We carry urgent spare parts and samples between our own sites, where roads are slow and there is no runway. Our workshop will build and maintain a small fleet of vertical take-off, fixed-wing cargo drones.

1. We need 24 aircraft a year.
2. Payload is 20 kg. The largest carton is 480 x 230 x 180 mm.
3. Take-off mass is 150 kg, which makes 130 kg ready to load.
4. It flies a 40 km leg at 100 km/h, with two minutes of hover at each end, and lands with 20 % of its battery left.
5. Lift thrust is at least 1.5 times the loaded weight, also on the low battery at landing.
6. It fits our hangar bay: span up to 5.5 m, length up to 4.5 m, height up to 1.8 m.
7. One person changes the load without tools. Our lift trolley has a table 360 mm long that goes down to 180 mm above the ground.
8. The drive battery is 104 V nominal, to suit our charging stations. It charges in the aircraft at up to 50 A, from 20 % to full within 2.5 hours.
9. No single failure in the battery switching or the low-voltage supply may end a hover. Ground crew must be able to stop the drives by radio, but a lost radio link must not stop them.
10. Crew arm the aircraft, and see that it is armed, without reaching near a propeller.
11. It lands on grass or concrete at up to 1 m/s.
12. It works outdoors in rain, from -10 to 40 °C.
13. Two people can take the wings off with hand tools, without unplugging cables one by one.

**Design reasoning**

**What the brief asks of the airframe**

I expect about 141 kg ready to load before the harness, and 8 kg of harness. With 20 kg of cargo that is 169 kg, or 1,658 N. This is over target, so I size everything for it. The load cases are hover at full lift, a 3.8 g gust in cruise, and landing.

**1. Separate rotors for lift and for cruise**

Four fixed rotors lift and one pusher drives. Tilting rotors would save the pusher's motor, propeller and controller, 4.85 kg. But they would put a moving joint and its drive into the lift path, and these add mass again. I accept the pusher's mass.

**2. Rotor size and place**

- The rotors are 1,140 mm across, at 995 mm either side and 1,145 mm ahead and behind.
- For the same thrust, hover power goes with 1/diameter. An 800 mm rotor would need 1.4 times as much.
- At the booms the wing passes between front and rear discs, so it doesn't block their flow.
- Two rotors turn each way, in diagonal pairs, so their torques cancel in hover.

**3. Lift drives**

| | Needed | Given |
|---|---|---|
| Hover, 414 N a rotor | about 24 N m | 34 N m rated |
| Full lift, 733 N at 4,100 rpm | about 42 N m | 50 N m peak |

Drive is direct, without gears. The pusher uses the same motor and controller, so we stock one type.

**4. Booms**

Each boom is a carbon tube, 50 x 2. The front rotor hangs 1,125 mm ahead of the nearest bolt: 733 N x 1.125 m = 825 N m, and 825,000 / 3,480 mm³ = 237 MPa. The tube makers must confirm this, and the wing tubes' stress below. The bolts pass through the neutral axis, which leaves the top and bottom fibres whole. They clamp on sleeves between two 3 mm cheeks of 7075, which are also wing ribs.

**5. A wing that slides off**

- Span is 5.0 m and area 3.3 m². Running the tips out to 5.5 m would add only 5 % of area.
- A one-piece wing would save the joints, but need 13 rules it out.
- Each wing slides on two carbon tubes, 60 x 3 and 40 x 2.5, that cross the fuselage. At 3.8 g one wing lifts 2.4 kN at 885 mm, which is 2.1 kN m. The larger tube alone would see 2,140,000 / 7,293 mm³ = 293 MPa.
- An 80 mm carbon tube takes the booms' pitching moment to the root and carries the cables.
- Two M6 bolts from below hold each wing. One plug at the root mates as the wing slides home.

**6. Cargo through the belly**

A side door would cut the flank under the wing. A belly opening leaves two plywood keel walls, 272 mm apart, running past the bay. They tie together frames, landing gear, battery rails and wing tubes.

- The bay's middle lies 10 mm from the rotors' middle, so the load barely moves the balance.
- The box rises on the trolley. Sloping guides find the bay, and two spring plungers lock it. Even 1,000 N bends the two 8 mm pins with only 500 N x 7.9 mm / 50 mm³ = 79 MPa; stainless steel yields at about 200 MPa.
- The hatch carries no cargo. Two quarter-turn buttons hold it.

**7. Tail clear of the pusher**

The pusher's disc reaches 1,380 mm above the ground. The tailplane therefore stands on a fin, its own root at 1,448 mm. A 25 x 50 aluminium mast through the fin takes its load to two frames in the tail cone.

**8. Control surfaces**

Full dynamic pressure over an aileron gives 473 Pa x 1.0 m x 0.088 m x 0.044 m = 1.8 N m. The servo is rated 5 N m. The hinge slots leave 0.6 mm a side, since the aluminium surface and plywood spar grow apart by about 0.45 mm from the middle hinge over 50 °C.

**9. Power that survives one open switch**

Four packs of 104 V and 26 Ah hold 10.8 kWh. Two lie ahead of the cargo and two behind. One front and one rear pack share a contactor, and both contactors feed one busbar. Hover draws about 355 A, so one 500 A contactor can carry it at 71 %. Two converters feed separate halves of the supply board. Each contactor has a latch and a radio receiver of its own. The arming command sets the latch, and a stop command or the key resets it, so silence leaves the contactors closed. The key itself only prepares the drives. Key, charge socket and flashing lamp sit in a well under the nose, on the centre line, where crew reach in from the front.

**10. Landing gear that bends**

The legs are 7075 leaves without dampers. The rear pair carries about 70 %. Each rear leg sees 580 N x 428 mm = 248 N m standing, or 115 MPa in its 90 x 12 root. Skis spread the load on grass.

**11. Skins and ribs for 24 a year**

Moulded carbon sandwich would take about half off some 22 kg of skins. I choose ASA sheet, formed over one tool per shape and then trimmed. It needs no lay-up, but it costs us about 11 kg.

**Making**

- ASA skins: vacuum-formed and routed. Shapes must release from the tool, so body and wings split into upper and lower halves. Walls run from 1 mm on the tail to 3 mm on the hull.
- Most frames, ribs and spar webs: birch plywood, laser-cut with slots that locate them.
- Highly loaded ribs, tail joiners and gear beams: 7075 plate, laser-cut and primed.
- Clamps, saddles and pusher bulkhead: milled 6061.
- Hinge blocks, vent frames and chin well: printed PA12, which needs no tool.
- Bought: motors, controllers, propellers, servos, packs, avionics, carbon tubes and strips.

**Cables**

Supply leads run through the wing's torque tube to controllers under the wing, in the open air. Motor leads run inside the booms. Rubber grommets line the cable holes in metal ribs, booms and motor plates.

**Assembly**

1. Join nose, hull and lower cone with glass tape. Bond in the frames and the mast.
2. Screw the rails to the keel walls, and bond these in with the gear beams. Bolt on the legs.
3. Fit shoulder ribs, wing tubes, power deck and avionics.
4. Close the cone and the centre skin.
5. Slide on fin and tailplane, then the wings. Bolt the booms between their cheeks.
6. Fit packs, nose cover, cargo box and hatch. Propellers go on last.

For service, the nose cover opens the way to the front packs and avionics, and a hatch in the cone to the rear packs' screws and plugs. The rear packs themselves leave through the cargo bay.

**Check against the brief**

| Need | Verdict |
|---|---|
| 1. 24 a year | Not shown: forming tools, and otherwise cut, milled or printed pieces, suit small series, but the hours have to be added up. Sandwich skins, at two sets a month, need a trial of their lay-up time |
| 2. 20 kg, carton | Carton met: 530 x 263 mm clear between the guides on the box's ends, 189 mm deep. The box's glue lines have to be worked out for 20 kg at 3.8 g |
| 3. 150 / 130 kg | **Missed**: about 169 / 149 kg with harness. The skins must become sandwich, carbon except over the satellite receivers, which saves about 11 kg but needs lay-up. Their plies, core and edges are still to be worked out. Can the buyer accept the other 8 kg? |
| 4. 40 km leg | To be tested. After hover and reserve, 6.2 kWh for 24 minutes allows 15.5 kW. The pusher is the tighter limit: its rated 24 N m at 3,800 rpm is 9.5 kW, which at 70 % propeller efficiency needs a lift-to-drag ratio of about 7; the drag has to be summed first |
| 5. Thrust 1.5 | 1.77, and 1.69 on a low battery, by estimate. At 40 °C, air 8 % thinner leaves about 1.55; to be tested on a thrust stand |
| 6. Size | Met: 5.0 x 3.96 x 1.63 m, of 5.5 x 4.5 x 1.8 m |
| 7. Loading | Not shown until the legs' sag is worked out and measured: on the lowest table the box's guides reach 440 mm, and with unbent legs the belly stands at 490 mm. By a first estimate the legs sag about 25 mm under the aircraft's weight, which leaves 490 - 25 - 440 = 25 mm. The box is therefore only 195 mm high: at 220 mm, nothing would be left |
| 8. Charging | 83 Ah / 50 A = 1.7 h, plus the final taper; to be tested |
| 9. Single failures | To be tested. By the circuit, hover survives the loss of one contactor, latch, receiver, key pole or converter, as the other contactor carries its 355 A at 71 %; full lift doesn't, so the autopilot must then hold the draw under 500 A. A single receiver that wrongly closed both cut-off contacts would stop the drives, so each contact has a receiver of its own. If one is dead, a radio stop leaves its contactor closed, so the stop must also go through the autopilot. The lamp flashes even if only one latch is set, and full lift would then draw 800 / 2 = 400 A from each of two packs, whose fuses are 250 A. So before lift-off the autopilot must check, by the packs' monitors, that all four feed the idling rotors |
| 10. Arming | To be tested with a crew. Seen from above, the key lies only 0.48 m from the front rotors' discs, so it only prepares the drives, and crew turn it with both contactors open. A radio command, given from clear of the discs, closes the contactors, each through a latch of its own, so that one failed latch can't end a hover. The lamp flashes while either latch is on: if it does so as the key is turned, a latch has failed, and the key goes back. It doesn't show a contactor that has welded shut, which leaves the drives live; before release it must also sense the busbar, which it doesn't yet. So after landing, the stop command comes before anyone goes near, and the key is turned off, which opens the packs' own switches, before anyone reaches under a rotor |
| 11. 1 m/s landing | 25 mm of sag gives 1 + √(1 + 1 / (9.81 x 0.025)) = 3.25 times the standing load, or 374 MPa in the rear legs and about 410 MPa in the front ones, which see 126 MPa standing; 7075 yields at about 500 MPa. One-legged landings are still to be worked out. To be drop-tested, above all where the gear beams enter the plywood |
| 12. Weather | **Missed** in frost: below 0 °C the packs can't be charged without a heater, which they lack and must get. Over the range of 50 °C, ASA grows about 7 mm more than its 1.5 m carbon caps: another need for sandwich skins. To be tested in rain |
| 13. Wings off | Met for tools and cables: two bolts and one self-mating plug a side. Two people have still to try it, with boom and rotors on the wing |

Weak spots:

- Cruise needs a lift coefficient of 1,658 / (473 x 3.3) = 1.06, which leaves little margin to the stall. The excess mass makes this worse. The autopilot must start the lift rotors ahead of a stall, at an airspeed to be worked out, then found in flight tests; this draws on the battery.
- The aircraft doesn't survive the loss of a lift rotor or of a wing plug. A second rotor on each boom end would add at least 4 x 4.85 = 19 kg to an aircraft that is already too heavy, so the ground under and around every take-off, hover and landing must be closed to people instead. Can the buyer do this at every site? The model that follows doesn't have the sandwich skins, and they hold up its release.
- The thin wing skin may ripple in a pull-up, which the sandwich must prevent. The carbon spar caps carry the bending.

design.py (build123d, millimetres) builds the pieces and their assembly, and ends with product, the parts list, where each made piece names the folder of its shop programs. Part 1 of 5:

FILE: design.py
"""Lift-plus-cruise cargo aircraft of 150 kg: four lift rotors on two booms, one pusher, swept high wing, V tailplane on a fin."""

import math
from bisect import bisect
from functools import cache
from itertools import accumulate
from typing import NamedTuple

from build123d import *

# x runs along the span, y aft from the middle of the four rotors; "right" is +x.

BOND = 0.1  # glue line
SEAM = 0.16  # glue line between two butting skins
CUT_PLAY, PLATE_PLAY = 0.5, 0.3  # room for a primed metal tab in its slot, across its cut edges and across its plate
PLY, THIN_PLY = 6, 4

# ---- Fuselage
NOSE_Y, NOSE_Z = -1730, 601
ROOT_X, ROOT_Y, ROOT_CHORD, WING_Z = 436, -545, 880, 903  # where the wing leaves the shoulder
JOINT_Y = ROOT_Y + ROOT_CHORD  # ring joint between hull and tail cone
HULL_JOINT_Y = -700  # the thin hull is formed in two lengths, butted here, taped inside and filled outside
SHOULDER_RIB_Y = ROOT_Y + 22  # its nose
END_Y, THRUST_Z = 2040, 810
BELLY_Z = 490
NOSE_WALL, HULL_WALL, DECK_WALL, CONE_WALL, CONE_TOP_WALL = 2, 3, 1.6, 2.7, 2  # the keel walls carry the nose; cone and hull carry the tail
TAPE, TAPE_REACH = (50, 0.6), 18  # glass tape inside the skins' seams, and how far it reaches behind a leading edge
COVER_GAP, BROW_SLOPE = 2, 10  # seam under the nose cover; its rear edge is cut square to the back, which rises at this angle
NOSE_SLOPE = math.degrees(math.atan2(WING_Z - NOSE_Z, ROOT_Y - NOSE_Y))
CONE_SLOPE = math.degrees(math.atan2(WING_Z - THRUST_Z, END_Y - JOINT_Y))
# Half sections from the centre line out: per cent of the body's half width, per cent of the height over the seam.
ROUND = ((22, 100), (46, 91), (69, 76), (87, 53), (96, 31))
FULL = ((26, 100), (53, 96), (76, 82), (91, 58), (97, 32))
CROWN = ((26, 100), (52, 98), (74, 82), (88, 52), (97, 24))
HUMP = ((24, 100), (48, 92), (68, 62), (84, 26), (97, 5))
EASED = ((24, 100), (48, 93), (68, 68), (84, 42), (97, 22))
BOWL = ((22, 100), (46, 97), (67, 80), (86, 54), (96, 30))
TUB = ((24, 100), (50, 100), (70, 84), (86, 56), (97, 28))
VEE = ((19, 100), (38, 100), (50, 84), (68, 53), (91, 21))
DEEP_VEE = ((21, 100), (43, 100), (58, 84), (78, 53), (97, 20))
ROOT_VEE = (*DEEP_VEE[:4], (98, 20))
SIDE = (68, 42, 20, 0)  # per cent of the last height, on to the seam, where no wing lies beside the body
# y, half width at the seam, of the fillet's end and of the body, top, keel, share of wing, upper and lower section
BODY = (
    (NOSE_Y, 0, 0, 0, NOSE_Z, NOSE_Z, 0, ROUND, ROUND),
    (-1715, 45, 45, 45, 637, 563, 0, ROUND, ROUND),
    (-1680, 80, 80, 80, 669, 538, 0, ROUND, ROUND),
    (-1590, 128, 128, 128, 723, 508, 0, ROUND, ROUND),
    (-1430, 174, 174, 174, 790, 492, 0, ROUND, ROUND),
    (-1250, 210, 210, 210, 848, BELLY_Z, 0, ROUND, BOWL),
    (-950, 258, 258, 255, 926, BELLY_Z, 0.1, FULL, DEEP_VEE),
    (-720, 310, 310, 288, 978, BELLY_Z, 0.7, CROWN, VEE),
    (-610, 360, 358, 306, 997, BELLY_Z, 1, CROWN, VEE),
    (-565, 399, 384, 313, 1003, BELLY_Z, 1, CROWN, VEE),
    (ROOT_Y, ROOT_X, 394, 315, 1006, BELLY_Z, 1, CROWN, VEE),
    (-450, ROOT_X, 420, 321, 1018, BELLY_Z, 1, CROWN, VEE),
    (-250, ROOT_X, 432, 322, 1031, BELLY_Z, 1, HUMP, VEE),
    (0, ROOT_X, 425, 312, 1012, BELLY_Z, 1, HUMP, VEE),
    (JOINT_Y, ROOT_X, 310, 288, 952, BELLY_Z, 1, EASED, ROOT_VEE),
    (JOINT_Y + 100, ROOT_X, 300, 275, 938, BELLY_Z, 1, EASED, ROOT_VEE),
)
CONE = (
    (JOINT_Y - 150, 322, 322, 310, 972, BELLY_Z, 0, EASED, DEEP_VEE),
    (JOINT_Y, 298, 298, 288, 952, BELLY_Z, 0, EASED, DEEP_VEE),
    (550, 256, 256, 254, 930, 506, 0, CROWN, TUB),
    (800, 211, 211, 211, 912, 552, 0, CROWN, TUB),
    (1100, 169, 169, 169, 896, 616, 0, FULL, BOWL),
    (1400, 129, 129, 129, 886, 670, 0, FULL, ROUND),
    (1700, 96, 96, 96, 881, 710, 0, ROUND, ROUND),
    (1900, 81, 81, 81, 884, 727, 0, ROUND, ROUND),
    (END_Y, 78, 78, 78, 888, 732, 0, ROUND, ROUND),
    (END_Y + 60, 78, 78, 78, 888, 732, 0, ROUND, ROUND),
)
# Seam between nose cover and centre skin, from the shoulder to the centre line: x, y
BORDER = ((446, -537), (405, -526), (350, -503), (295, -470), (225, -451), (110, -446), (0, -445))

# ---- Wing and tail. Aerofoils are Bezier polygons in per cent of the chord, upper and lower side.
WING_FOIL = (((0, 0), (0, 5.5), (12, 14), (42, 17), (66, 8.8), (100, 0)), ((0, 0), (0, -3.6), (8, -6), (30, -1.6), (66, -0.5), (100, 0)))
TAIL_FOIL = (((0, 0), (0, 3.2), (11, 7), (38, 6.6), (68, 3.6), (100, 0)),) * 2
FIN_FOIL = (((0, 0), (0, 3.8), (11, 8), (38, 7.4), (68, 3.4), (100, 0)),) * 2


class Panel(NamedTuple):
    """A flying surface in its own frame: X along the span, Y aft from the root's leading edge, Z off the chord plane."""

    span: float
    root: float
    tip: float
    sweep: float  # how far the tip's leading edge lies aft of the root's
    foil: tuple
    walls: tuple  # upper and lower skin
    ribs: tuple  # X of each rib's middle
    spar: float  # share of the chord at which the main spar stands
    spar_from: float
    flap: float  # length of the control surface
    flap_end: float  # X at which its hinge line ends
    hinges: tuple  # along the control surface, from its inner end
    horn: float


HALF_SPAN, ROOT_GAP, DIHEDRAL = 2500, 1.5, 0.4
WING_SPAN = HALF_SPAN - ROOT_X - ROOT_GAP
# Walls, ribs, spars and control surfaces
WING = Panel(
    WING_SPAN, ROOT_CHORD, 355, 735, WING_FOIL, (1.8, 1.1), (1.5, 185, 360, 805, 1000, 1400, 1740, WING_SPAN - 2), 0.31, 587.6, 1000, 2018,
    (12, 500, 988), 230,
)
TAIL = Panel(1178, 378, 270, 415, TAIL_FOIL, (1, 1), (22, 150, 540, 860, 1176), 0.3, 15, 1000, 1150, (12, 500, 988), 230)
FIN = Panel(480, 590, 390, 450, FIN_FOIL, (1, 1), (0, 150, 400, 480), 0.22, 2.1, 460, 458, (12, 448), 170)
FIN_Y, FIN_Z, FIN_SEAM, FAIRING_REACH = 1055, 926, 1, 60
TAIL_Y, TAIL_Z, TAIL_DIHEDRAL = 1542, 1448, 8
JOINERS = ((-150, 932, 60, 3), (90, 930, 40, 2.5))  # y, z, diameter and wall of the wing's carbon tubes
JOINER_LENGTH, JOINER_PLAY, SOCKET_TUBE, TUBE_BOND = 2500, 0.2, (824, 1), 0.3  # the joiners slide into tubes of this length and wall
TORQUE_TUBE, TORQUE_TUBE_LENGTH, COLLAR = (-67, 943, 80, 2), 522, 21  # it takes the rotors' pitching moment from the boom to the root
SPAR_CAP, CLEATS, CLEAT_BEND = (20, 2), {WING: (38, 70, 2), TAIL: (38, 26, 2)}, 3  # cleats: flange, height, sheet
TAIL_DOUBLER, TAIL_DOUBLER_END, FISHTAIL = 8, 280, 60  # plywood on both sides of the tailplane's web, its X at the end, and its run-out
# Ribs of 7075, which hand a spar's moment to the joiners: X, and Y and Z of the servo lead's hole
METAL_RIBS = {WING: {WING.ribs[3]: (568, 26)}, TAIL: {x: (230, 0) for x in TAIL.ribs[:2]}, FIN: {}}
SERVO_LEAD_HOLE, GROMMET_WALL, GROMMET_FLANGE = 8, 1.5, (2, 1.5)
FIN_LEADS, FIN_LEAD_HOLE = 34, 12  # the leads run up the fin this far ahead of the hinge line
# Wings and nose cover each push two tongues into the fuselage, where a bolt from outside clamps each to a lug
TONGUE, TONGUE_HEAD, TONGUE_TIP, TONGUE_PLAY, BOLT_SETBACK, KEY_HOLE = (24, 6), (44, 10), 12, 0.3, 16, 12
WING_BOLTS, NOSE_BOLTS = ((-380, 900), (190, 917)), (268, 857)  # y, z and x, z of the face between tongue and lug
WING_PLUG, PLUG_SIZE, PLUG_FLANGE = TORQUE_TUBE[:2], (44, 52, 28), 3  # y, z
TAIL_JOINERS = {"front": (100, 28), "rear": (203, 20)}  # Y in the tailplane, width of the stem
JOINER_PLATE, JOINER_BAR, JOINER_ARM = 8, 20, 162
TAIL_PIN, TAIL_DRAIN = (3, 26), 8  # it locks each half on the rear joiner, and goes in by the drain hole in the lower skin
TAIL_PIN_AT = (TAIL.ribs[1] + (THIN_PLY + TAIL_PIN[0]) / 2 + 2 * BOND, TAIL_JOINERS["rear"][0])
# The tailplane stands on a mast that runs through the fin into two frames of the tail cone
MAST, MAST_Y, MAST_RAKE, MAST_TOP, MAST_LENGTH = (25, 50, 2), 1286, 40, 1428, 960  # section; y at the fin's root; z of the top
MAST_BRACKET, MAST_BOLTS, BRACKET_SCREWS = (30, 150, 2), (-50, 50), (19, 110)  # flange, height, sheet; along the mast; from the mast, apart
MAST_SLEEVE_HOLE, WASHER = 14, 1.6  # the mast's bolts clamp on sleeves, not on the hollow tube
HEAD_PLATE, HEAD_TOP, HEAD_SPIGOT, HEAD_SCREWS_Z, HEAD_THREAD, HEAD_PIN, HEAD_BORE = 20, 1462, 70, (1436, 1455), 16, 6, 20
HEAD_BOND = 0.3  # glue line between the spigot's cut edges and the mast's raw bore
HEAD_PINS_AT, HEAD_PIN_LENGTH = (15, MAST_TOP - 10), 30  # ahead of the mast's axis and behind it, z; both chamfers stand outside the mast
FIN_FRAMES, FIN_FRAME_PLATE, FIN_FRAME_WEB = (1120, 1235, 1450), 4, 22

# ---- Control surfaces and their drives
FLAP_NOSE, FLAP_CHORD, FLAP_SHEET, FLAP_GAP = 11.5, 88, 0.5, 2
FLAP_SLOT, SLOT_BACK, BLOCK_LENGTH, HINGE_ROD, BLOCK_BORE = 7.2, 7, 22, 3, 3.1  # the slots let surface and spar grow apart with heat
EDGE_STRIP = (75, 82.5)  # along the flank: the wedge that closes the trailing edge
SKIN_LIP, REAR_SPAR = 12, 15  # ahead of the hinge line
LEVER, LEVER_RAKE, PUSHROD, LINK_LENGTH = 26, 10, 80, 24  # horn and servo arm are equal and parallel
HORN_PLATE, LINK_EYE, BRACKET = 6, 6, (9, 6)
SERVO = (42, 20, 40)  # standard servo case
SERVO_FRAME, FRAME_DEPTH, FRAME_CORNER = (-44, 24, -52, 12), 22.4, 4  # from the servo's axis aft, from the horn outboard
COVER_SCREWS = tuple((a, s) for a in (-39, 19) for s in (-47.5, 7.5))
SERVO_SCREWS, SERVO_THREAD = tuple((a, s) for a in (-28, 6) for s in (-40, -13)), 6  # they draw the case against its cover

# ---- Booms and rotors
BOOM_X, ROTOR_Y, BOOM_DROP = 995, 1145, 89
BOOM_D, BOOM_WALL, BOOM_LENGTH, DOME_LENGTH = 50, 2, 2444, 34  # a roll-wrapped carbon tube
CLAMP, CLAMP_THICK, CLAMP_Y, CLAMP_SPLIT, CLAMP_SCREW_X = 76, 12, 64, 1, 31.5
CLAMP_NOTCH, NOTCH_RADIUS = 2.5, 11  # a shallow round notch in the middle of each half's back
MOTOR_PLATE, TIE_PLATE = (114, 146, 6), 4
MOTOR_D, MOTOR_HIGH, MOTOR_HUB, MOTOR_PCD = 152, 66, 77, 70
LEAD_Y, LEAD_D, LEAD_PITCH, LEAD_HOLE = 31, 6.5, 7, 25  # phase leads under the motor
PROP_D, PROP_HUB, PROP_PCD, PROP_CAP = 1140, 22, 34, (70, 5)
LIFT_PITCH, PUSHER_PITCH = 420, 640
# share of the radius, chord, thickness
BLADE = (
    (0.03, 44, 18), (0.1, 52, 15), (0.2, 78, 12), (0.33, 97, 10), (0.45, 94, 8), (0.6, 80, 6.5), (0.75, 64, 5), (0.9, 47, 3.5), (0.97, 38, 2.8),
    (1, 22, 2),
)
BLADE_ANGLES, PUSHER_ANGLE = (7, -10, -10, 7), 35  # front right, rear right, front left, rear left
SADDLE_Y, SADDLE, SADDLE_TOP, SADDLE_LIP, SADDLE_SCREWS = (-20, 230), (54, 36), 54, 17, ((-10, 44), (10, 44))
BOOM_RIB_PLATE, CHEEK_Z, CHEEK_EYE, SLEEVE_HOLE = 3, -76, 26, 12  # the boom is bolted between two cheeks, through its neutral axis
ESC, ESC_BODY, ESC_HOLES, ESC_LEADS, ESC_Y, ESC_Z = (134, 56, 36), 110, (122, 44), 20, 683, -46  # on the cheeks, under the wing
ESC_SCREW, ESC_FINS, ESC_PLUGS, ESC_RECESS, FAN = 3, 16, 12, 3, (60, 25)  # depth of the fins, height of the plugs over the base
POWER_WAY, DROP_Y, CHEEK_WAY_Y, AILERON_WAY = (40, 44, 8), 566, 586, (540, 62)  # openings for the cables at the pylon
DOME_SPIGOT, DOME_NOSE, DOWEL = 12, 17, 4
# The pusher's bulkhead is a cup. Its flange is bonded in the tail cone, and screws go through the skin into its bosses
BULKHEAD_Y, BULKHEAD_FLANGE, BULKHEAD_PLATE, BULKHEAD_BORE = 2010, 30, 5, 144
BULKHEAD_SCREWS, BULKHEAD_BOSS, BOSS_FILLET, BOSS_THREAD = 8, 14, 6, 16
MOTOR_SPACER, SPACER_BORE = (14, 21), 6.6

# ---- Legs: y, plate, width at the root, x of the upper corner, x and z of the lower one
LEGS = {"front": (-927, 8, 56, 183, 436, 95), "rear": (390, 12, 90, 161, 526, 72)}
LEG_TOP, LEG_END, LEG_TIP, LEG_ROOT_X, LEG_SCREWS_X = 563, 12, 36, 10, (25, 82)
BEAM_WIDE, BEAM_HEAD, BEAM_FLARE, BEAM_DROP = 44, 20, 24, 4  # gear beams: their cross heads, and how far they lie under the keel walls
BEAMS = {"front": (12, 14, 44), "rear": (20, 18, 63)}  # plate; width of the tenons, and their distance from the leg
GUSSETS = {"front": (116, 111, 14), "rear": (160, 147, 10)}  # length, height, notch for the leg
GUSSET_PLATE, GUSSET_FOOT, GEAR_FLOOR = 3, 10, (485, 595)  # below the beam; y and top of the frame behind the rear one
SKI, SKI_TURN, SKI_TIP, SOLE, LUG, ANKLE_Z = (84, 128, 3), 25, 18, 3, (120, 44, 6), 28

# ---- Inside of the fuselage
BAY_Y, BAY, HATCH_HALF, HATCH_CORNER = -10, (272, 562), 148, 6
FRAMES = {"nose": -1396, "gear": -990, "cover": -620, "front bay": BAY_Y - (BAY[1] + THIN_PLY) / 2, "rear bay": BAY_Y + (BAY[1] + PLY) / 2, "aft": 690, "cone": 900}
FRAME_PLY = {name: THIN_PLY if name == "front bay" else PLY for name in FRAMES}  # that one is a wall; the others are open rings
KEEL_X, KEEL_END, KEEL_BOTTOM, WINDOW_HALF, FRAME_WEB = (BAY[0] + THIN_PLY) / 2, 14, LEG_TOP + BEAM_DROP + BOND, 119, 28
LONGERON_Z = 580  # a longeron runs along each side of the cargo opening
COVER_PINS = (50, 732)  # x, z
HINGE_X, HINGE_Z, HINGE_LENGTH, HINGE_PIN, KNUCKLE, HATCH_OPEN = 157, 530, 240, 4, 10, 95
HATCH_RIBS_Y, BUTTON_Y, BUTTON_HOLE, BUTTON_REACH, PAD_SQUEEZE = (-130, 110), 303, 16.2, 38, 0.5  # the hatch's two turn buttons, from the middle of the bay
BOX, BOX_Z, BOX_SHEET, BOX_BEND, BOX_EARS_Z, BOX_HEM = (270, 560, 195), 540, 0.8, 2, 12, 8  # low enough to pass under the belly on its trolley
SKID, SKID_SPREAD, SKID_SCREWS = (18, 90, 35), (190, 360), 50  # the box stands on four skids, with its knobs 10 clear of the ground
GUIDE_HIGH, GUIDE_LEAD, GUIDE_TIP, GUIDE_LIP = 30, 12, 3, 12  # a guide on each end of the box finds the bay from this far off
CATCH, CATCH_PIN, CATCH_THROW, CATCH_DROP, CATCH_SCREWS = (40, 22, 36), 8, 14, 14, (28, 22)  # the indexing plungers under the box
CATCH_BODY, CATCH_FLANGE, TEE_NUT = 18, 6, (6.5, 15, 1.2)  # T-nut: barrel, flange and its thickness
STRIKER, BOX_LIFT = (40, 24, 1.5), 1  # the box rises this far past its bolts, so that they always spring out
RAIL, RAIL_X, RAIL_HOLES, RAIL_SCREWS, RAIL_SCREW_DROP = (40, 25, 5, 308), 106, (-123, -53, 53, 123), (-110, 0, 110), 15
RAILS = {"front packs": (-1213, 690), "avionics": (-805, 640), "power": (-457, 620), "rear packs": (510, 756)}  # y of the middle, z of the top
PACK, PACK_PITCH, PACK_DROP, PACK_STUDS = (190, 170, 220), 176, 155, (65, 35, 10, -20)  # plugs: plus, minus, cell monitor, remote switch
TRAY, TRAY_PLATE, DECK_PLATE = (260, 300), 2, 4
BOARD, BOARD_CORNER, BOARD_HOLES, BOARD_AT, STANDOFF = (196, 110, 1.6), 3, (186, 100), (0, 91), 8  # places on tray and deck are from their middles
CONVERTER, CONVERTERS_AT, CONVERTER_EARS = (44, 70, 22), ((-66, -14), (66, -14)), 82
AVIONICS = {
    "Autopilot": ((44, 84, 30, 4), [(0, -14)]), "Satellite receiver": ((56, 56, 18, 27), [(-80, -96), (80, -96)]),
    "Radio": ((40, 70, 16, 3), [(-28, -102)]), "Transponder": ((40, 60, 14, 3), [(28, -102)]),
}
# Latching sockets on the supply board: two rows, by their numbers of pins, and those of converters, key and coils at its ends
PIN_PITCH, ROW_Y = 3, 47
OUTLETS = {
    "left aileron": 3, "left wing": 5, "left elevator": 3, "rudder": 3, "packs": 3, "pusher": 4, "right elevator": 3, "right wing": 5, "right aileron": 3,
}
PORTS = {"autopilot": 9, "left radio": 3, "lamp": 2, "right radio": 3, "transponder": 2, "autopilot spare": 9}
SOCKETS = {
    name: (PIN_PITCH * (end - (row[name] + sum(row.values())) / 2 - len(row) - 1) + x, y)
    for row, x, y in ((OUTLETS, 0, ROW_Y), (PORTS, PIN_PITCH / 2, -ROW_Y)) for name, end in zip(row, accumulate(pins + 2 for pins in row.values()))
}
SOCKETS |= {
    f"{side} {name}": (k * x, y) for side, k in (("left", -1), ("right", 1)) for name, x, y in (("converter", 68, -ROW_Y), ("key", 85, -28), ("coil", 85, -15))
}
CONTACTORS_AT, CONTACTOR_EARS, STUD_Z, STUD_PITCH, BUSBAR = ((-50, -100), (50, -100)), 78, 56, 28, (22, 4)
LUG_PALM, LUG_BARREL = 2, (14, 32)
FUSES_Y, RETURNS_Y, BLOCK_EARS, WAYS_X = -10, 95, 176, (-64, -32, 0, 32, 64)
LIDAR_AT, PITOT_AT, ANTENNA_STUD = (0, -800), (0, -1130), 10
ANTENNAS = {"Radio": (-460, 150), "Transponder": (-1060, 68)}  # y, length
CHIN, CHIN_Y, CHIN_Z, CHIN_WALL, CHIN_FLOOR = (56, 140), -1490, 525, 6, 3
CHIN_PARTS = {"socket": CHIN_Y - 44, "key": CHIN_Y, "lamp": CHIN_Y + 44}


class Vent(NamedTuple):
    """An opening in the tail cone, with a frame inside it and a flush cover."""

    y: float
    size: tuple
    side: int
    rim: float  # of the frame, under the skin
    ledges: tuple  # at the sides and at the ends
    screws: tuple  # x, and y from the middle


# Cooling inlet and way to the pusher's controller; hand hole at the motor's screws; hatch over the rear packs' screws and plugs
CONE_VENTS = (
    Vent(1350, (100, 150), -1, 20, (0, 16), ((0, -67), (0, 67))),
    Vent(1890, (56, 130), -1, 20, (0, 16), ((0, -57), (0, 57))),
    Vent(520, (276, 296), 1, 10, (17, 17), (*((x, y) for x in (-127, 127) for y in (-105, -35, 35, 105)), *((x, y) for x in (-70, 0, 70) for y in (-137, 137)))),
)
VENT_CORNER, VENT_FRAME, VENT_SLOT, VENT_WEB = 20, 7, (5, 34), 3.5
# The gutter under the nose cover's rear seam runs from root to root, in three lengths, and drains through the shoulders' undersides
GUTTER_HALF, GUTTER_END, GUTTER_WIDE, GUTTER_DEPTH, GUTTER_FALL, GUTTER_WALL, GUTTER_FLANGE = 180, ROOT_X - 1, 8, 5, 0.01, 2, 14
DOWN_PIPE, DOWN_PIPE_AT = 10, (423, -526)
SEAL_FOAM, SEAL_WIDE, SEAL_END = 3, 5, -548  # nose cover and pack hatch squeeze their foam tapes by a third
LIMBER_HOLE, GUARD_Z = 16, 795  # drain through each frame; up to this height the front bay frame keeps hands off the power deck


# ---- Curves
def bezier(points, t):
    while len(points) > 1:
        points = [[u + (v - u) * t for u, v in zip(a, b)] for a, b in zip(points, points[1:])]
    return points[0]


def faired(points, t):
    """The point at t, 0 to 1, of the cubic B-spline on a half section's polygon, square to the centre line."""
    last, before = points[-1], points[-2]
    net = [(-points[1][0], points[1][1]), *points, (2 * last[0] - before[0], 2 * last[1] - before[1])]
    k = min(int(t * (len(points) - 1)), len(points) - 2)
    s = t * (len(points) - 1) - k
    weights = ((1 - s) ** 3, 3 * s**3 - 6 * s * s + 4, 1 + 3 * (s + s * s - s**3), s**3)
    return [sum(w * p[i] for w, p in zip(weights, net[k:])) / 6 for i in (0, 1)]


def through(knots, rows, at):
    """The values at a place, on curves that pass through the rows and never overshoot them."""
    k = min(max(bisect(knots, at) - 1, 0), len(knots) - 2)
    rate = lambda i: [(b - a) / (knots[i + 1] - knots[i]) for a, b in zip(rows[i], rows[i + 1])]

    def slope(i):
        i0, i1 = max(i - 1, 0), min(i, len(knots) - 2)
        h0, h1 = knots[i0 + 1] - knots[i0], knots[i1 + 1] - knots[i1]
        return [3 * (h0 + h1) / ((2 * h1 + h0) / p + (h1 + 2 * h0) / q) if p * q > 0 else 0 for p, q in zip(rate(i0), rate(i1))]

    h = knots[k + 1] - knots[k]
    t = (at - knots[k]) / h
    return [
        (1 + 2 * t) * (1 - t) ** 2 * a + t * (1 - t) ** 2 * h * p + t * t * (3 - 2 * t) * b + t * t * (t - 1) * h * q for a, b, p, q in zip(
            rows[k], rows[k + 1], slope(k), slope(k + 1),
        )
    ]


def smooth(points):
    return Edge.make_spline([Vector(p) for p in points], parameters=list(range(len(points))))


def closed(edge, *corners):
    """A curve closed by straight lines from its end, through the corners, to its start."""
    way = [edge @ 1, *map(Vector, corners), edge @ 0]
    return Wire([edge, *(Edge.make_line(a, b) for a, b in zip(way, way[1:]))])


@cache
def foil_table(side):
    return [bezier(side, k / 400) for k in range(401)]


def foil_height(side, share):
    """Height of one side of an aerofoil over its chord line, as a share of the chord."""
    table = foil_table(side)
    k = min(bisect(table, [100 * share, math.inf]), 400)
    (u0, h0), (u1, h1) = table[k - 1], table[k]
    return (abs(h0) + (abs(h1) - abs(h0)) * (math.sqrt(100 * share) - math.sqrt(u0)) / (math.sqrt(u1) - math.sqrt(u0))) / 100


# ---- Fuselage surface
LEAD_SLOPE = WING.sweep / WING.span
RUN_OUT = 20  # the surface runs on past the wing root
NOSE_PLANE = Plane((0, NOSE_Y, NOSE_Z), (1, 0, 0), Vector(0, 0, 1).rotate(Axis.X, NOSE_SLOPE))
BROW_PLANE = Plane((0, 0, WING_Z), (1, 0, 0), Vector(0, 0, 1).rotate(Axis.X, BROW_SLOPE))
CONE_PLANE = Plane((0, JOINT_Y, WING_Z), (1, 0, 0), Vector(0, 0, 1).rotate(Axis.X, -CONE_SLOPE))
HULL_JOINT = Plane((0, HULL_JOINT_Y, WING_Z), (1, 0, 0), CONE_PLANE.y_dir)


def seam_z(rows, y):
    if rows is CONE:
        return WING_Z - (y - JOINT_Y) * math.tan(math.radians(CONE_SLOPE))
    ahead = ROOT_Y - y
    return WING_Z - math.tan(math.radians(NOSE_SLOPE)) * (ahead + math.hypot(ahead, 4)) / 2


def blunt(wall):
    """Half the thickness of a trailing edge."""
    return 1.04 * wall + BOND


def half_section(rows, y, side, count=40):
    """Points of the half section at y, above (side 1) or below (-1) the seam, from the centre line to a little past the seam."""
    knots = [math.sqrt(r[0] - NOSE_Y) for r in rows]
    values = through(knots, [[*r[1:7], *(v for p in r[7 if side > 0 else 8] for v in p)] for r in rows], math.sqrt(y - NOSE_Y))
    width, fillet, body, top, keel, share = values[:6]
    if rows is BODY and y > ROOT_Y:
        width = ROOT_X + (y - ROOT_Y) / LEAD_SLOPE
    end = min(width, ROOT_X) + RUN_OUT * math.tanh(max(width - ROOT_X, 0) / RUN_OUT)
    seam, fillet = seam_z(rows, y) - side * 0.8 * (1 - share), min(fillet, width)
    high = top - seam if side > 0 else seam - keel
    polygon = [(0, high), *((body * u / 100, high * v / 100) for u, v in zip(values[6::2], values[7::2]))]
    last, drop = polygon[-1]
    across = [last + (fillet - last) * k for k in (0.4, 0.62)] + [(last + (fillet - last) * 0.62 + end) / 2, end]
    polygon += [(x, drop * v / 100 * (1 - share)) for x, v in zip(across, SIDE)]
    points = []
    for k in range(count + 1):
        s = k / count
        x, h = faired(polygon, s + 0.95 * share * s**6 * (1 - s))
        if share > 0:
            chord = ROOT_CHORD + (ROOT_X - x) * LEAD_SLOPE
            aft = max(width - x, 0) * LEAD_SLOPE / chord
            h += share * (1 - h / high) * (chord * foil_height(WING_FOIL[side < 0], aft) + blunt(DECK_WALL if side > 0 else HULL_WALL) * aft)
        points.append(Vector(x, y, seam + side * h))
    step = points[-1] - points[-2]
    return points + [points[-1] + step * (k + 0.4 * k * k / (1 + step.length)) for k in (1, 2, 3)]


@cache
def section_points(rows, y, side):
    """The points of a half section with their outward normals."""
    points, ahead, behind = (half_section(rows, y + d, side) for d in (0, -0.04, 0.04))
    ways = [Vector(1, 0, 0)] + [(b - a).normalized() + (c - b).normalized() for a, b, c in zip(points, points[1:], points[2:])]
    normals = [way.cross(b - a).normalized() * side for way, a, b in zip(ways[:-3], ahead, behind)]
    return list(zip(points, normals + normals[-1:] * 4))


@cache
def stations(rows):
    ys = [rows[0][0] + 0.2]
    while ys[-1] < rows[-1][0] - 55:
        ys.append(ys[-1] + min(50, 0.6 + 0.35 * (ys[-1] - NOSE_Y), 2.5 + 0.2 * abs(ys[-1] - ROOT_Y)))
    return ys


def lofted(rows, side, wall):
    """A half of the body, drawn in by wall(point). It reaches past the seam."""
    wires, ys = [], stations(rows)
    for y in ys:
        half = [p - n * wall(p) for p, n in section_points(rows, y, side)]
        if y in (ys[0], ys[-1]):
            half = [Vector(p.X, half[0].Y, p.Z) for p in half]
        end, past = half[-1], seam_z(rows, y) - side * (40 + wall(half[0]))
        curve = smooth([Vector(-p.X, p.Y, p.Z) for p in half[:0:-1]] + half)
        wires.append(closed(curve, (end.X + 3, end.Y, past), (-end.X - 3, end.Y, past)))
    return Solid.make_loft(wires)


@cache
def fuselage(rows, side, wall=0.0):
    """The upper (side 1) or lower (-1) half of the body as a solid, or the room inside its wall."""
    return lofted(rows, side, lambda p: wall)


def beyond(plane):
    """All that lies on the side of a plane to which its normal points."""
    return Solid.make_box(8000, 8000, 4000, plane).moved(Location(-(plane.x_dir + plane.y_dir) * 4000))


def between_roots():
    return Solid.make_box(2 * ROOT_X, 8000, 3000).moved(Pos(-ROOT_X, -4000, 0))


def cone_end(y):
    """The plane square to the tail cone's seam at y, facing aft."""
    return Plane((0, y, seam_z(CONE, y)), (1, 0, 0), CONE_PLANE.y_dir)


def body_point(rows, x, y, side):
    """The point of the outer surface at x and y."""
    points = half_section(rows, y, side)
    k = min(max(bisect([p.X for p in points], abs(x)), 1), len(points) - 1)
    a, b = points[k - 1], points[k]
    return Vector(x, y, a.Z + (b.Z - a.Z) * (abs(x) - a.X) / (b.X - a.X))


def border_line(plane, shift):
    """The seam between nose cover and centre skin as seen square to a plane, from left to right, moved aft by shift."""
    right = [plane.to_local_coords(body_point(BODY, x, y + shift, 1)) for x, y in BORDER]
    return [Vector(-p.X, p.Y, p.Z) for p in right] + right[-2::-1]


def border_face(plane, shift, far):
    line = border_line(plane, shift)
    edge = Edge.make_spline([(p.X, p.Y, 0) for p in line])
    return Face(closed(edge, (line[-1].X, line[-1].Y + far, 0), (line[0].X, line[0].Y + far, 0)))


# ---- Flying surfaces
def lead(panel, x):
    return panel.sweep * x / panel.span


def chord(panel, x):
    return panel.root + (panel.tip - panel.root) * x / panel.span


def foil_point(panel, x, t, side, inset=0.0, thick=0.0):
    """Y and Z of the upper (side 1) or lower (-1) surface at X = x, t from 0 to 1 along its curve.
    inset moves it inward, square to the surface; thick is the thickness of a square-edged rib that must fit there."""

    def at(x, t):
        u, h = bezier(panel.foil[side < 0], t)
        return lead(panel, x) + chord(panel, x) * u / 100, chord(panel, x) * h * math.copysign(1, panel.foil[side < 0][1][1]) / 100 + blunt(panel.walls[side < 0]) * u / 100

    (y, z), (y1, z1), (y2, z2) = at(x, t), at(x, t + 1e-6), at(x + 1, t)
    length = math.hypot(y1 - y, z1 - z)
    ny, nz = (z - z1) / length, (y1 - y) / length
    lean = ny * (y2 - y) + nz * (z2 - z)
    depth = inset * math.hypot(1, lean) + abs(lean) * thick / 2
    return y - ny * depth, side * (z - nz * depth)


def foil_t(panel, x, y, side, inset=0.0, thick=0.0):
    """Where along its curve the surface passes Y = y."""
    lo, hi = 0, 1
    for _ in range(30):
        t = (lo + hi) / 2
        lo, hi = (t, hi) if foil_point(panel, x, t, side, inset, thick)[0] < y else (lo, t)
    return t


def foil_z(panel, x, y, side, inset=0.0, thick=0.0):
    return foil_point(panel, x, foil_t(panel, x, y, side, inset, thick), side, inset, thick)[1]


def half_foil(panel, side, inset, run_out, first=-0.02):
    """One side of a flying surface as a solid, or the room inside its skin. It reaches past the chord plane, the ends and the trailing edge."""
    wires = []
    for x in (-run_out, panel.span / 2, panel.span + run_out):
        curve = smooth([(x, *foil_point(panel, x, first + (1.015 - first) * k / 40, side, inset)) for k in range(41)])
        base = -side * (12 + inset)
        wires.append(closed(curve, (x, (curve @ 1).Y + 2, base), (x, (curve @ 0).Y - 1, base)))
    return Solid.make_loft(wires)


class Hinge(NamedTuple):
    """A control surface's hinge. The plane starts at its inner end: X aft, Y up, Z outboard along the hinge line."""

    plane: Plane
    pitch: float  # the surface's trailing edge points down by this angle
    seat: float  # Y of the servo frame's outer face
    servo: Vector  # the servo's axis, in line with the horn

    def at(self, a, n, s):
        return self.plane.from_local_coords((a, n, s))


@cache
def hinge(panel):
    along = Vector(panel.span, panel.sweep + panel.tip - panel.root, 0).normalized()
    aft = Vector(-along.Y, along.X, 0)
    end = Vector(panel.flap_end, lead(panel, panel.flap_end) + chord(panel, panel.flap_end) - FLAP_CHORD / along.X, 0)
    middle = end - along * panel.flap / 2
    high = round((foil_z(panel, middle.X, middle.Y, 1) + foil_z(panel, middle.X, middle.Y, -1)) / 2, 1)
    plane = Plane(end - along * panel.flap + Vector(0, 0, high), aft, along)
    corners = [plane.from_local_coords((a - PUSHROD, 0, panel.horn + s)) for a in SERVO_FRAME[:2] for s in SERVO_FRAME[2:]]
    seat = math.floor(2 * min(foil_z(panel, p.X, p.Y, -1) - high for p in corners)) / 2 + BOND
    rise = seat + SERVO[1] / 2
    return Hinge(plane, math.degrees(math.asin(high / FLAP_CHORD)), seat, Vector(-math.sqrt(PUSHROD**2 - rise**2), rise, panel.horn))


# ---- Placing
WING_AT = Pos(ROOT_X + ROOT_GAP, ROOT_Y, WING_Z) * Rot(0, -DIHEDRAL, 0)
TAIL_AT = Pos(0, TAIL_Y, TAIL_Z) * Rot(0, -TAIL_DIHEDRAL, 0)
FIN_AT = Pos(0, FIN_Y, FIN_Z) * Rot(0, -90, 0)
PYLON_X = BOOM_X - ROOT_X - ROOT_GAP
PYLON_Y = (SADDLE_Y[0] - ROOT_Y - 30, SADDLE_Y[1] - ROOT_Y + 30)
BOOM_AT = WING_AT * Pos(PYLON_X, -ROOT_Y, -BOOM_DROP)


def frame(origin, z, x=None):
    return Location(Plane(origin, x_dir=x, z_dir=z))


def point(place, *at):
    return (place * Pos(*at)).position


def way(place, *along):
    return point(place, *along) - place.position


def left(place, flip="x"):
    """The place on the left for one on the right. The piece is mirrored in, or symmetric about, its own plane square to flip."""
    across = lambda v: Vector(-v.X, v.Y, v.Z)
    x, z = across(way(place, 1, 0, 0)), across(way(place, 0, 0, 1))
    return frame(across(place.position), -z if flip == "z" else z, -x if flip == "x" else x)


def both(*places, flip="x"):
    return [*places, *(left(p, flip) for p in places)]


def mirrored(piece):
    with BuildPart() as part:
        add(piece.mirror(Plane.YZ))
    return part.part


def plate(outline, thick):
    """A flat piece, evenly about its own XY plane."""
    with BuildPart() as part:
        extrude(outline, thick / 2, dir=(0, 0, 1), both=True)
    return part.part


def polygon(points):
    return Face(Wire.make_polygon([(p[0], p[1], 0) for p in map(tuple, points)]))


def window(x0, x1, y0, y1, radius=0):
    face = polygon(((x0, y0), (x1, y0), (x1, y1), (x0, y1)))
    return face.fillet_2d(radius, face.vertices()) if radius else face


def rounded(points, radius):
    face = polygon(points)
    return face.fillet_2d(radius, face.vertices())


def slot(x, y, wide, high, radius=0):
    return window(x - wide / 2, x + wide / 2, y - high / 2, y + high / 2, radius)


def corners(wide, high):
    return [(i * wide / 2, k * high / 2) for i in (-1, 1) for k in (-1, 1)]


def circle_of_four(d):
    return corners(d / math.sqrt(2), d / math.sqrt(2))


def disc(x, y, d):
    return Face(Wire.make_circle(d / 2, Plane((x, y, 0))))


def pierced(outline, *openings, lugs=()):
    with BuildSketch() as sketch:
        add([outline, *lugs])
        for opening in openings:
            add(opening, mode=Mode.SUBTRACT)
    return sketch.sketch.faces().sort_by(SortBy.AREA)[-1]


def prism(face, plane=Plane.XY, reach=1200):
    return Solid.extrude(plane.offset(-reach) * face, plane.z_dir * 2 * reach)


# ---- Fuselage shells
def wall_of(rows, side, y):
    if rows is CONE:
        return CONE_TOP_WALL if side > 0 else CONE_WALL
    return DECK_WALL if side > 0 else NOSE_WALL if y < HULL_JOINT_Y else HULL_WALL


def body_x(rows, y, z, inset=0.0):
    """Half the width of the lower body at y and z."""
    points = [p - n * inset for p, n in section_points(rows, y, -1)]
    a, b = next((a, b) for a, b in zip(points, points[1:]) if b.Z > z)
    return a.X + (b.X - a.X) * (z - a.Z) / (b.Z - a.Z)


def leg_slots(rows, leg, wall):
    y, thick, width = LEGS[leg][:3]
    sides = (y - width / 2 - 2, y + width / 2 + 2)
    x0 = round(min(body_x(rows, v, LEG_TOP - 2 * thick - 2, wall) for v in sides))
    x1 = round(max(body_x(rows, v, LEG_TOP + 3) for v in sides))
    return [window(x0, x1, *sides, 4.5), window(-x1, -x0, *sides, 4.5)]


def hatch_outline(gap):
    return window(-HATCH_HALF + gap, HATCH_HALF - gap, BAY_Y - BAY[1] / 2 + gap, BAY_Y + BAY[1] / 2 - gap, HATCH_CORNER - gap)


def chin_outline(more=0.0):
    return slot(0, CHIN_Y, *(v + 2 * more for v in CHIN), 20 + more)


def hull_openings():
    return {
        "cargo opening": [hatch_outline(0)], "leg slot": leg_slots(BODY, "front", NOSE_WALL), "chin opening": [chin_outline()],
        "altimeter window": [disc(*LIDAR_AT, 30.4)], "pitot mast": [disc(*PITOT_AT, 10.2)],
        "antenna": [disc(0, y, ANTENNA_STUD + 0.2) for y, _ in ANTENNAS.values()], "turn button": [disc(0, BAY_Y + k * BUTTON_Y, BUTTON_HOLE) for k in (-1, 1)],
        "wing bolt": [disc(k * (ROOT_X - PLY - BOLT_SETBACK), y, KEY_HOLE) for k in (-1, 1) for y, _ in WING_BOLTS],
        "down pipe": [disc(k * DOWN_PIPE_AT[0], DOWN_PIPE_AT[1], DOWN_PIPE + 1) for k in (-1, 1)],
    }


NOSE_BOLT_Y = FRAMES["cover"] + PLY / 2 + BOLT_SETBACK


@cache
def whole_hull(wall):
    with BuildPart() as part:
        add(fuselage(BODY, -1))
        add(between_roots(), mode=Mode.INTERSECT)
        add(beyond(NOSE_PLANE.offset(-SEAM / 2)), mode=Mode.SUBTRACT)
        add(beyond(cone_end(JOINT_Y).offset(-SEAM / 2)), mode=Mode.SUBTRACT)
        add(fuselage(BODY, -1, wall), mode=Mode.SUBTRACT)
        add([prism(opening) for openings in hull_openings().values() for opening in openings], mode=Mode.SUBTRACT)
        add(prism(disc(NOSE_BOLT_Y, NOSE_BOLTS[1], KEY_HOLE), Plane.YZ), mode=Mode.SUBTRACT)
    return part.part


def make_lower_shell():
    with BuildPart() as part:
        add(whole_hull(HULL_WALL))
        add(beyond(HULL_JOINT.offset(SEAM / 2)), mode=Mode.INTERSECT)
    return part.part


def make_nose_shell():
    with BuildPart() as part:
        add(whole_hull(NOSE_WALL))
        add(beyond(HULL_JOINT.offset(-SEAM / 2)), mode=Mode.SUBTRACT)
    return part.part


def make_chin_well():
    """It holds the charge socket, the key and the lamp that shows the drives armed"""
    with BuildPart() as part:
        extrude(Plane.XY.offset(CHIN_Z) * chin_outline(CHIN_WALL), 60, dir=(0, 0, -1))
        add(fuselage(BODY, -1, NOSE_WALL + BOND), mode=Mode.INTERSECT)
        extrude(Plane.XY.offset(CHIN_Z - CHIN_FLOOR) * chin_outline(), 60, dir=(0, 0, -1), mode=Mode.SUBTRACT)
        add([prism(disc(0, y, 20.4)) for y in CHIN_PARTS.values()], mode=Mode.SUBTRACT)
    return part.part


def make_hatch():
    with BuildPart() as part:
        add(fuselage(BODY, -1))
        add(prism(hatch_outline(1)), mode=Mode.INTERSECT)
        add(fuselage(BODY, -1, HULL_WALL), mode=Mode.SUBTRACT)
    return part.part


def make_nose_cover():
    with BuildPart() as part:
        add(fuselage(BODY, 1))
        add(between_roots(), mode=Mode.INTERSECT)
        add(prism(border_face(BROW_PLANE, -0.4, -1500), BROW_PLANE), mode=Mode.INTERSECT)
        add(beyond(NOSE_PLANE.offset(COVER_GAP)), mode=Mode.INTERSECT)
        add(fuselage(BODY, 1, DECK_WALL), mode=Mode.SUBTRACT)
    return part.part


def make_centre_skin():
    with BuildPart() as part:
        add(fuselage(BODY, 1))
        add(between_roots(), mode=Mode.INTERSECT)
        add(prism(border_face(Plane.XY, 0.4, 1000)), mode=Mode.INTERSECT)
        add(beyond(cone_end(JOINT_Y).offset(-SEAM / 2)), mode=Mode.SUBTRACT)
        add(fuselage(BODY, 1, DECK_WALL), mode=Mode.SUBTRACT)
    return part.part


def make_cover_seal():
    """Foam tape on the hull's rim, not squeezed."""
    rim = NOSE_PLANE.offset(-SEAM / 2)
    seat = max((face for face in whole_hull(HULL_WALL).faces().filter_by(rim) if abs(rim.to_local_coords(face.center()).Z) < BOND), key=lambda face: face.area)
    with BuildPart() as part:
        extrude(seat, SEAL_FOAM, dir=rim.z_dir)
        add(beyond(Plane((0, SEAL_END, 0), z_dir=(0, 1, 0))), mode=Mode.SUBTRACT)
    return part.part


def along_seam(profile, start, end, pitch=12):
    """A bar under the nose cover's rear seam, between two x. profile(x) gives its corners: aft along the skin from the seam, and in from the skin."""
    edge, count, sections = Edge.make_spline([(p.X, p.Y) for p in border_line(Plane.XY, 0)]), math.ceil((end - start) / pitch), []
    seam = [edge @ (k / 200) for k in range(201)]
    for x in (start + (end - start) * k / count for k in range(count + 1)):
        y, on_skin = through([p.X for p in seam], [[p.Y] for p in seam], x)[0], lambda y: Vector(x, y, lining_z(abs(x), y, 1))
        aft = (on_skin(y + 2) - on_skin(y - 2)).normalized()
        sections.append(Wire.make_polygon([on_skin(y + along * aft.Y) + Vector(0, aft.Z, -aft.Y) * depth for along, depth in profile(x)]))
    return Solid.make_loft(sections)

def gutter_profile(x, hollow=True):
    """A flange that is bonded under the centre skin, the channel, whose floor falls outboard, and a ledge for the nose cover's seal."""
    half, floor, ledge = GUTTER_WIDE / 2, GUTTER_DEPTH + GUTTER_FALL * abs(x), COVER_GAP - BOND
    back, front, under = half + GUTTER_FLANGE, -half - SEAL_WIDE, floor + GUTTER_WALL
    channel = [(half, floor), (-half, floor)] if hollow else []
    return [
        (back, 0), (half, 0), *channel, (-half, ledge), (front, ledge), (front, ledge + GUTTER_WALL), (-half - GUTTER_WALL, under), (half + GUTTER_WALL, under),
        (half + 3 * GUTTER_WALL, GUTTER_WALL), (back, GUTTER_WALL),
    ]


def make_gutter():
    """The middle length"""
    with BuildPart() as part:
        add(along_seam(gutter_profile, -GUTTER_HALF, GUTTER_HALF))
    return part.part


@cache
def make_gutter_end_right():
    """Its outer end is shut, and its down pipe ends flush with the hull"""
    wall, mouth = GUTTER_END - GUTTER_WALL, Plane.XY.offset(lining_z(*DOWN_PIPE_AT, 1) - GUTTER_DEPTH - GUTTER_WALL)
    channel = lambda x: [(GUTTER_WIDE / 2, -1), *gutter_profile(x)[2:4], (-GUTTER_WIDE / 2, -1)]
    with BuildPart() as part:
        extrude(mouth * disc(*DOWN_PIPE_AT, DOWN_PIPE), 80, dir=(0, 0, -1))
        add(beyond(Plane((0, 0, WING_Z), z_dir=(0, 0, -1))) - fuselage(BODY, -1), mode=Mode.SUBTRACT)
        add(along_seam(lambda x: gutter_profile(x, False), GUTTER_HALF + BOND, GUTTER_END))
        add(along_seam(channel, GUTTER_HALF - 1, wall), mode=Mode.SUBTRACT)
        extrude(mouth.offset(-GUTTER_WALL) * disc(*DOWN_PIPE_AT, DOWN_PIPE - 3), 80, dir=(0, 0, -1), mode=Mode.SUBTRACT)
        add(prism(window(ROOT_X - PLY - 0.5, ROOT_X, SHOULDER_RIB_Y - 0.5, 0)), mode=Mode.SUBTRACT)
    return part.part


def make_gutter_end_left():
    return mirrored(make_gutter_end_right())


def make_seam_seal():
    """Foam tape on the gutter's ledge, not squeezed."""
    (back, ledge), (front, _) = gutter_profile(0)[4:6]
    with BuildPart() as part:
        add(along_seam(lambda x: ((back, ledge), (front, ledge), (front, ledge - SEAL_FOAM), (back, ledge - SEAL_FOAM)), -GUTTER_END, GUTTER_END))
    return part.part


def vent_outline(k, more=0.0):
    vent = CONE_VENTS[k]
    return slot(0, vent.y - JOINT_Y, *(v + 2 * more for v in vent.size), VENT_CORNER + more)


def vent_screws(k):
    """The seats of a vent cover's screws, Z out of the skin."""
    vent, seats = CONE_VENTS[k], []
    for x, along in vent.screws:
        y = 2 * (vent.y + along) - CONE_PLANE.to_local_coords(body_point(CONE, x, vent.y + along, vent.side)).Y - JOINT_Y
        n = min(section_points(CONE, y, vent.side), key=lambda pair: abs(pair[0].X - abs(x)))[1]
        n = Vector(math.copysign(n.X, x), n.Y, n.Z)
        seats.append(frame(body_point(CONE, x, y, vent.side) - n * 0.4, n))
    return seats


def gasket_band(outer, inner):
    """Round the pack hatch's edge, between two depths under the outer surface."""
    band = prism(pierced(vent_outline(2), vent_outline(2, -SEAL_WIDE)), CONE_PLANE)
    return (band & fuselage(CONE, 1, outer)) - fuselage(CONE, 1, inner)


GASKET_SEAT = CONE_TOP_WALL + BOND + COVER_GAP


def make_vent_frame(k):
    """Bonded inside the cone, it stiffens the opening and takes the cover's screws. The one on top has a rebate for its gasket"""
    vent = CONE_VENTS[k]
    clear, wall = slot(0, vent.y - JOINT_Y, *(v - 2 * ledge for v, ledge in zip(vent.size, vent.ledges)), 12), wall_of(CONE, vent.side, vent.y) + BOND
    with BuildPart() as part:
        add(prism(pierced(vent_outline(k, vent.rim), clear), CONE_PLANE))
        add(fuselage(CONE, vent.side, wall), mode=Mode.INTERSECT)
        add(fuselage(CONE, vent.side, wall + VENT_FRAME), mode=Mode.SUBTRACT)
        with Locations(*vent_screws(k)):
            Hole(1.15, 15)
        if vent.side > 0:
            add(gasket_band(0.0, GASKET_SEAT), mode=Mode.SUBTRACT)
            add([prism(disc(i * RAIL_X, RAILS["rear packs"][0] + RAIL_HOLES[0], KEY_HOLE)) for i in (-1, 1)], mode=Mode.SUBTRACT)
    return part.part


def make_pack_hatch_gasket():
    """Foam tape in the frame's rebate, outside the screws, not squeezed."""
    with BuildPart() as part:
        add(gasket_band(GASKET_SEAT - SEAL_FOAM, GASKET_SEAT))
    return part.part


def make_vent_cover(k):
    """Flush in the cone's opening. The inlet's is a grille"""
    vent = CONE_VENTS[k]
    slots = [slot(i * (VENT_SLOT[0] + VENT_WEB), vent.y - JOINT_Y + j * (VENT_SLOT[1] + VENT_WEB), *VENT_SLOT, 2) for i in range(-4, 5) for j in (-1, 0, 1)]
    with BuildPart() as part:
        add(prism(pierced(vent_outline(k, -0.5), *([] if k else slots)), CONE_PLANE))
        add(fuselage(CONE, vent.side), mode=Mode.INTERSECT)
        add(fuselage(CONE, vent.side, wall_of(CONE, vent.side, vent.y) + BOND), mode=Mode.SUBTRACT)
        for seat in vent_screws(k):
            add(seat * turned_from((0, -6), (1.6, -6), (1.6, 0), (3.3, 0), (3.3, 3), (0, 3)), mode=Mode.SUBTRACT)
    return part.part


def cone_openings(side):
    """The openings of the cone's top (1) or bottom (-1), as seen square to its seam."""
    along = lambda y, z: CONE_PLANE.to_local_coords(Vector(0, y, z)).Y
    if side < 0:
        shift = along(LEGS["rear"][0], LEG_TOP - 8) - LEGS["rear"][0]
        slots = [slot.moved(Pos(0, shift)) for slot in leg_slots(CONE, "rear", CONE_WALL)]
        return {"cooling inlet": [vent_outline(0)], "hand hole": [vent_outline(1)], "leg slot": slots}
    z = body_point(CONE, 0, MAST_Y, 1).Z - CONE_TOP_WALL / 2
    leads = point(FIN_AT, *fin_leads(z - FIN_Z))
    return {
        "pack hatch": [vent_outline(2)], "mast slot": [slot(0, along(mast_y(z), z), MAST[0] + 5, MAST_CUT + 12, 4.5)],
        "lead hole": [disc(0, along(leads.Y, z), FIN_LEAD_HOLE + 4)],
    }


def bulkhead_screws(side):
    """The seats of the bulkhead's screws on the cone's top (1) or bottom (-1), evenly round the thrust line, Z out of the skin."""
    seats, half = [], section_points(CONE, BULKHEAD_Y - BULKHEAD_PLATE / 2, side)[:-3]
    angles = [math.degrees(math.atan2(p.X, side * (p.Z - THRUST_Z))) for p, _ in half]
    for k in range(BULKHEAD_SCREWS // 4):
        x, y, z, nx, ny, nz = through(angles, [(*p, *n) for p, n in half], (k + 0.5) * 360 / BULKHEAD_SCREWS)
        seats += [frame((i * x, y, z), (i * nx, ny, nz)) for i in (1, -1)]
    return seats


def cone_half(side):
    with BuildPart() as part:
        add(fuselage(CONE, side))
        add(beyond(cone_end(JOINT_Y).offset(SEAM / 2)), mode=Mode.INTERSECT)
        add(beyond(cone_end(END_Y)), mode=Mode.SUBTRACT)
        add(beyond(CONE_PLANE.offset(side * SEAM / 2)), mode=Mode.INTERSECT if side > 0 else Mode.SUBTRACT)
        add(fuselage(CONE, side, wall_of(CONE, side, JOINT_Y)), mode=Mode.SUBTRACT)
        add([prism(opening, CONE_PLANE) for openings in cone_openings(side).values() for opening in openings], mode=Mode.SUBTRACT)
        with Locations(*bulkhead_screws(side)):
            Hole(2.75, 2 * CONE_WALL)
    return part.part


def make_cone_top():
    return cone_half(1)


def make_cone_bottom():
    return cone_half(-1)


# ---- Glass tape, laid in epoxy across the inside of each seam
def tape_section(points, inward):
    """Across a tape, from points on its glued face and the way into the shell at each. Its edges run out in resin."""
    inner = [p + way * TAPE[1] for p, way in zip(points, inward)]
    return Wire.make_polygon([*points, (inner[-1] * 3 + inner[-2]) / 4, *inner[-2:0:-1], (inner[0] * 3 + inner[1]) / 4])


def ring_tape(side, rays, resin=2 * BOND):
    """Across the joint of hull and cone. A ray is a point in the section, and the way from it to the skin."""

    def reach(rows, y, start, way):
        line = [p - start for p in lining(y, side, 0, resin, rows)]
        a, b = next((a, b) for a, b in zip(line, line[1:]) if way.cross(a).Z * way.cross(b).Z <= 0)
        return a.cross(b).Z / way.cross(b - a).Z

    sections = []
    for start, way in rays:
        z = (start + way * reach(CONE, JOINT_Y, start, way)).Y
        y = JOINT_Y + (z - WING_Z) * math.tan(math.radians(CONE_SLOPE))
        across = [(y - TAPE[0] / 2, [BODY]), (y - 8, [BODY]), (y - 1, [BODY, CONE]), (y + 1, [BODY, CONE]), (y + 8, [CONE]), (y + TAPE[0] / 2, [CONE])]
        points = [(v, start + way * min(reach(rows, v, start, way) for rows in shells)) for v, shells in across]
        sections.append(tape_section([Vector(p.X, v, p.Y) for v, p in points], [Vector(-way.X, 0, -way.Y)] * len(points)))
    half = Solid.make_loft(sections)
    return half + half.mirror(Plane.YZ)


def make_hull_tape():
    """On the nose's thinner wall it lies in a bed of light filler."""
    with BuildPart() as part:
        add(beyond(HULL_JOINT.offset(-TAPE[0] / 2)))
        add([beyond(HULL_JOINT.offset(TAPE[0] / 2)), beyond(NOSE_PLANE.offset(-2 * HULL_WALL))], mode=Mode.SUBTRACT)
        add(fuselage(BODY, -1, NOSE_WALL + BOND), mode=Mode.INTERSECT)
        add(fuselage(BODY, -1, HULL_WALL + BOND + TAPE[1]), mode=Mode.SUBTRACT)
        add(beyond(HULL_JOINT.offset(-BOND)) - fuselage(BODY, -1, HULL_WALL + BOND), mode=Mode.SUBTRACT)
    return part.part


def make_belly_tape():
    with BuildPart() as part:
        add(ring_tape(-1, [(Vector(0, 720), Vector(0, -1).rotate(Axis.Z, angle)) for angle in range(0, 116, 4)], resin=3 * BOND))
        add(prism(disc(0, BAY_Y + BUTTON_Y, 2 * BUTTON_HOLE)), mode=Mode.SUBTRACT)
    return part.part


def make_deck_tape():
    with BuildPart() as part:
        add(ring_tape(1, [(Vector(x, 0), Vector(0, 1)) for x in range(0, 260, 25)]))
    return part.part


def side_seam(y):
    """Points of the cone's inside at y, evenly across its right seam."""
    line = lining(y, -1, 0, 2 * BOND) + lining(y, 1, 0, 2 * BOND)[::-1]
    runs = [0, *accumulate((b - a).length for a, b in zip(line, line[1:]))]
    seam, points = runs[len(lining(y, -1, 0)) - 1], []
    for run in (seam + TAPE[0] * k / 8 for k in range(-4, 5)):
        k = bisect(runs, run)
        points.append(line[k - 1] + (line[k] - line[k - 1]) * (run - runs[k - 1]) / (runs[k] - runs[k - 1]))
    return points


def make_side_tape_right():
    sections = []
    for y in range(JOINT_Y + TAPE[0] - 15, BULKHEAD_Y - BULKHEAD_FLANGE // 2, 40):
        line = side_seam(y)
        inward = [(b - a).normalized() for a, b in zip(line[:1] + line, line[1:] + line[-1:])]
        sections.append(tape_section([Vector(p.X, y, p.Y) for p in line], [Vector(-way.Y, 0, way.X) for way in inward]))
    with BuildPart() as part:
        add(Solid.make_loft(sections))
    return part.part


def make_side_tape_left():
    return mirrored(make_side_tape_right())


def make_nose_tape(panel):
    """Cured on the lower skin's leading edge, it is the lip that the upper skin is bonded to."""
    first, last, sections = panel.ribs[0] + PLY, panel.ribs[-1] - PLY, []
    for x in (first + (last - first) * k / 6 for k in range(7)):
        curves = []
        for depth, side in ((BOND, 1), (BOND + TAPE[1], 1), (BOND + TAPE[1], -1), (BOND, -1)):
            inset, start = panel.walls[side < 0] + depth, 0.004 * (side < 0)
            end = foil_t(panel, x, lead(panel, x) + TAPE_REACH, side, inset)
            curves.append(smooth([(x, *foil_point(panel, x, start + (end - start) * k / 10, side, inset)) for k in range(11)]))
        sections.append(Wire(curves + [Edge.make_line(curves[k] @ (1 - k % 2), curves[(k + 1) % 4] @ (1 - k % 2)) for k in range(4)]))
    with BuildPart() as part:
        add(Solid.make_loft(sections))
    return part.part


# ---- Skins of wing, tailplane and fin
def hinge_window(panel, a0, a1, s0, s1, radius):
    """A rounded rectangle square to the hinge line, in the panel's plan."""
    h = hinge(panel)
    face = polygon([h.at(a, 0, s) for a, s in ((a0, s0), (a0, s1), (a1, s1), (a1, s0))])
    return face.fillet_2d(radius, face.vertices())


def root_line(side):
    """The tailplane's skins meet on the centre plane: their inner edge, from the leading edge aft."""
    slope, inset = math.tan(math.radians(TAIL_DIHEDRAL)), TAIL.walls[0] * (side < 0)
    return [(foil_point(TAIL, 0, k / 20, side, inset)[1] * slope + 0.12, foil_point(TAIL, 0, k / 20, side, inset)[0]) for k in range(2, 21)]


@cache
def skin_plan(panel, side):
    """What is kept of a skin, in plan."""
    x, h = panel.span, hinge(panel)
    far = [(x, lead(panel, x) + chord(panel, x)), (x, lead(panel, x) - 20)]
    if panel is TAIL:
        line = root_line(side)
        nose = max(line[0][0] / 2, 0) + 0.1
        edge = Edge.make_spline([(nose, -20, 0), (nose, TAIL.walls[0] * (side < 0), 0), *((a, b, 0) for a, b in line)])
        outline = Face(closed(edge, *far))
    else:
        outline = polygon(((0, -20), (0, panel.root), *far))
    openings = [hinge_window(panel, -SKIN_LIP, 2 * FLAP_CHORD, -FLAP_GAP - 1, panel.flap + FLAP_GAP + 1, 3.2)]
    if side < 0:
        a0, a1, s0, s1 = SERVO_FRAME
        openings.append(hinge_window(panel, h.servo.X + a0 - BOND, h.servo.X + a1 + BOND, panel.horn + s0 - BOND, panel.horn + s1 + BOND, FRAME_CORNER + BOND))
    if side < 0 and panel is WING:
        half = SADDLE[0] / 2 + BOOM_RIB_PLATE + 1.5
        openings.append(window(PYLON_X - half, PYLON_X + half, PYLON_Y[0] - 2, PYLON_Y[1] + 2, 3.2))
    if side < 0 and panel is TAIL:
        openings.append(window(-20, 14, TAIL_JOINERS["front"][0] - 12, METAL_RIBS[TAIL][TAIL.ribs[0]][0] + 6, 3.2))
        openings.append(disc(*TAIL_PIN_AT, TAIL_DRAIN))
    return pierced(outline, *openings)


def sheet_over(panel, side, plan, run_out):
    with BuildPart() as part:
        add(half_foil(panel, side, 0, run_out))
        extrude(plan.moved(Pos(0, 0, side * SEAM / 2)), 150, dir=(0, 0, side), mode=Mode.INTERSECT)
        add(half_foil(panel, side, panel.walls[side < 0], run_out + 4), mode=Mode.SUBTRACT)
    return part.part


@cache
def skin(panel, side):
    return sheet_over(panel, side, skin_plan(panel, side), 12)


def make_wing_top_right():
    return skin(WING, 1)


def make_wing_top_left():
    return mirrored(skin(WING, 1))


def make_wing_bottom_right():
    return skin(WING, -1)


def make_wing_bottom_left():
    return mirrored(skin(WING, -1))


def make_tail_top_right():
    return skin(TAIL, 1)


def make_tail_top_left():
    return mirrored(skin(TAIL, 1))


def make_tail_bottom_right():
    return skin(TAIL, -1)


def make_tail_bottom_left():
    return mirrored(skin(TAIL, -1))


def make_fin_skin_left():
    return skin(FIN, 1)


def make_fin_skin_right():
    return skin(FIN, -1)
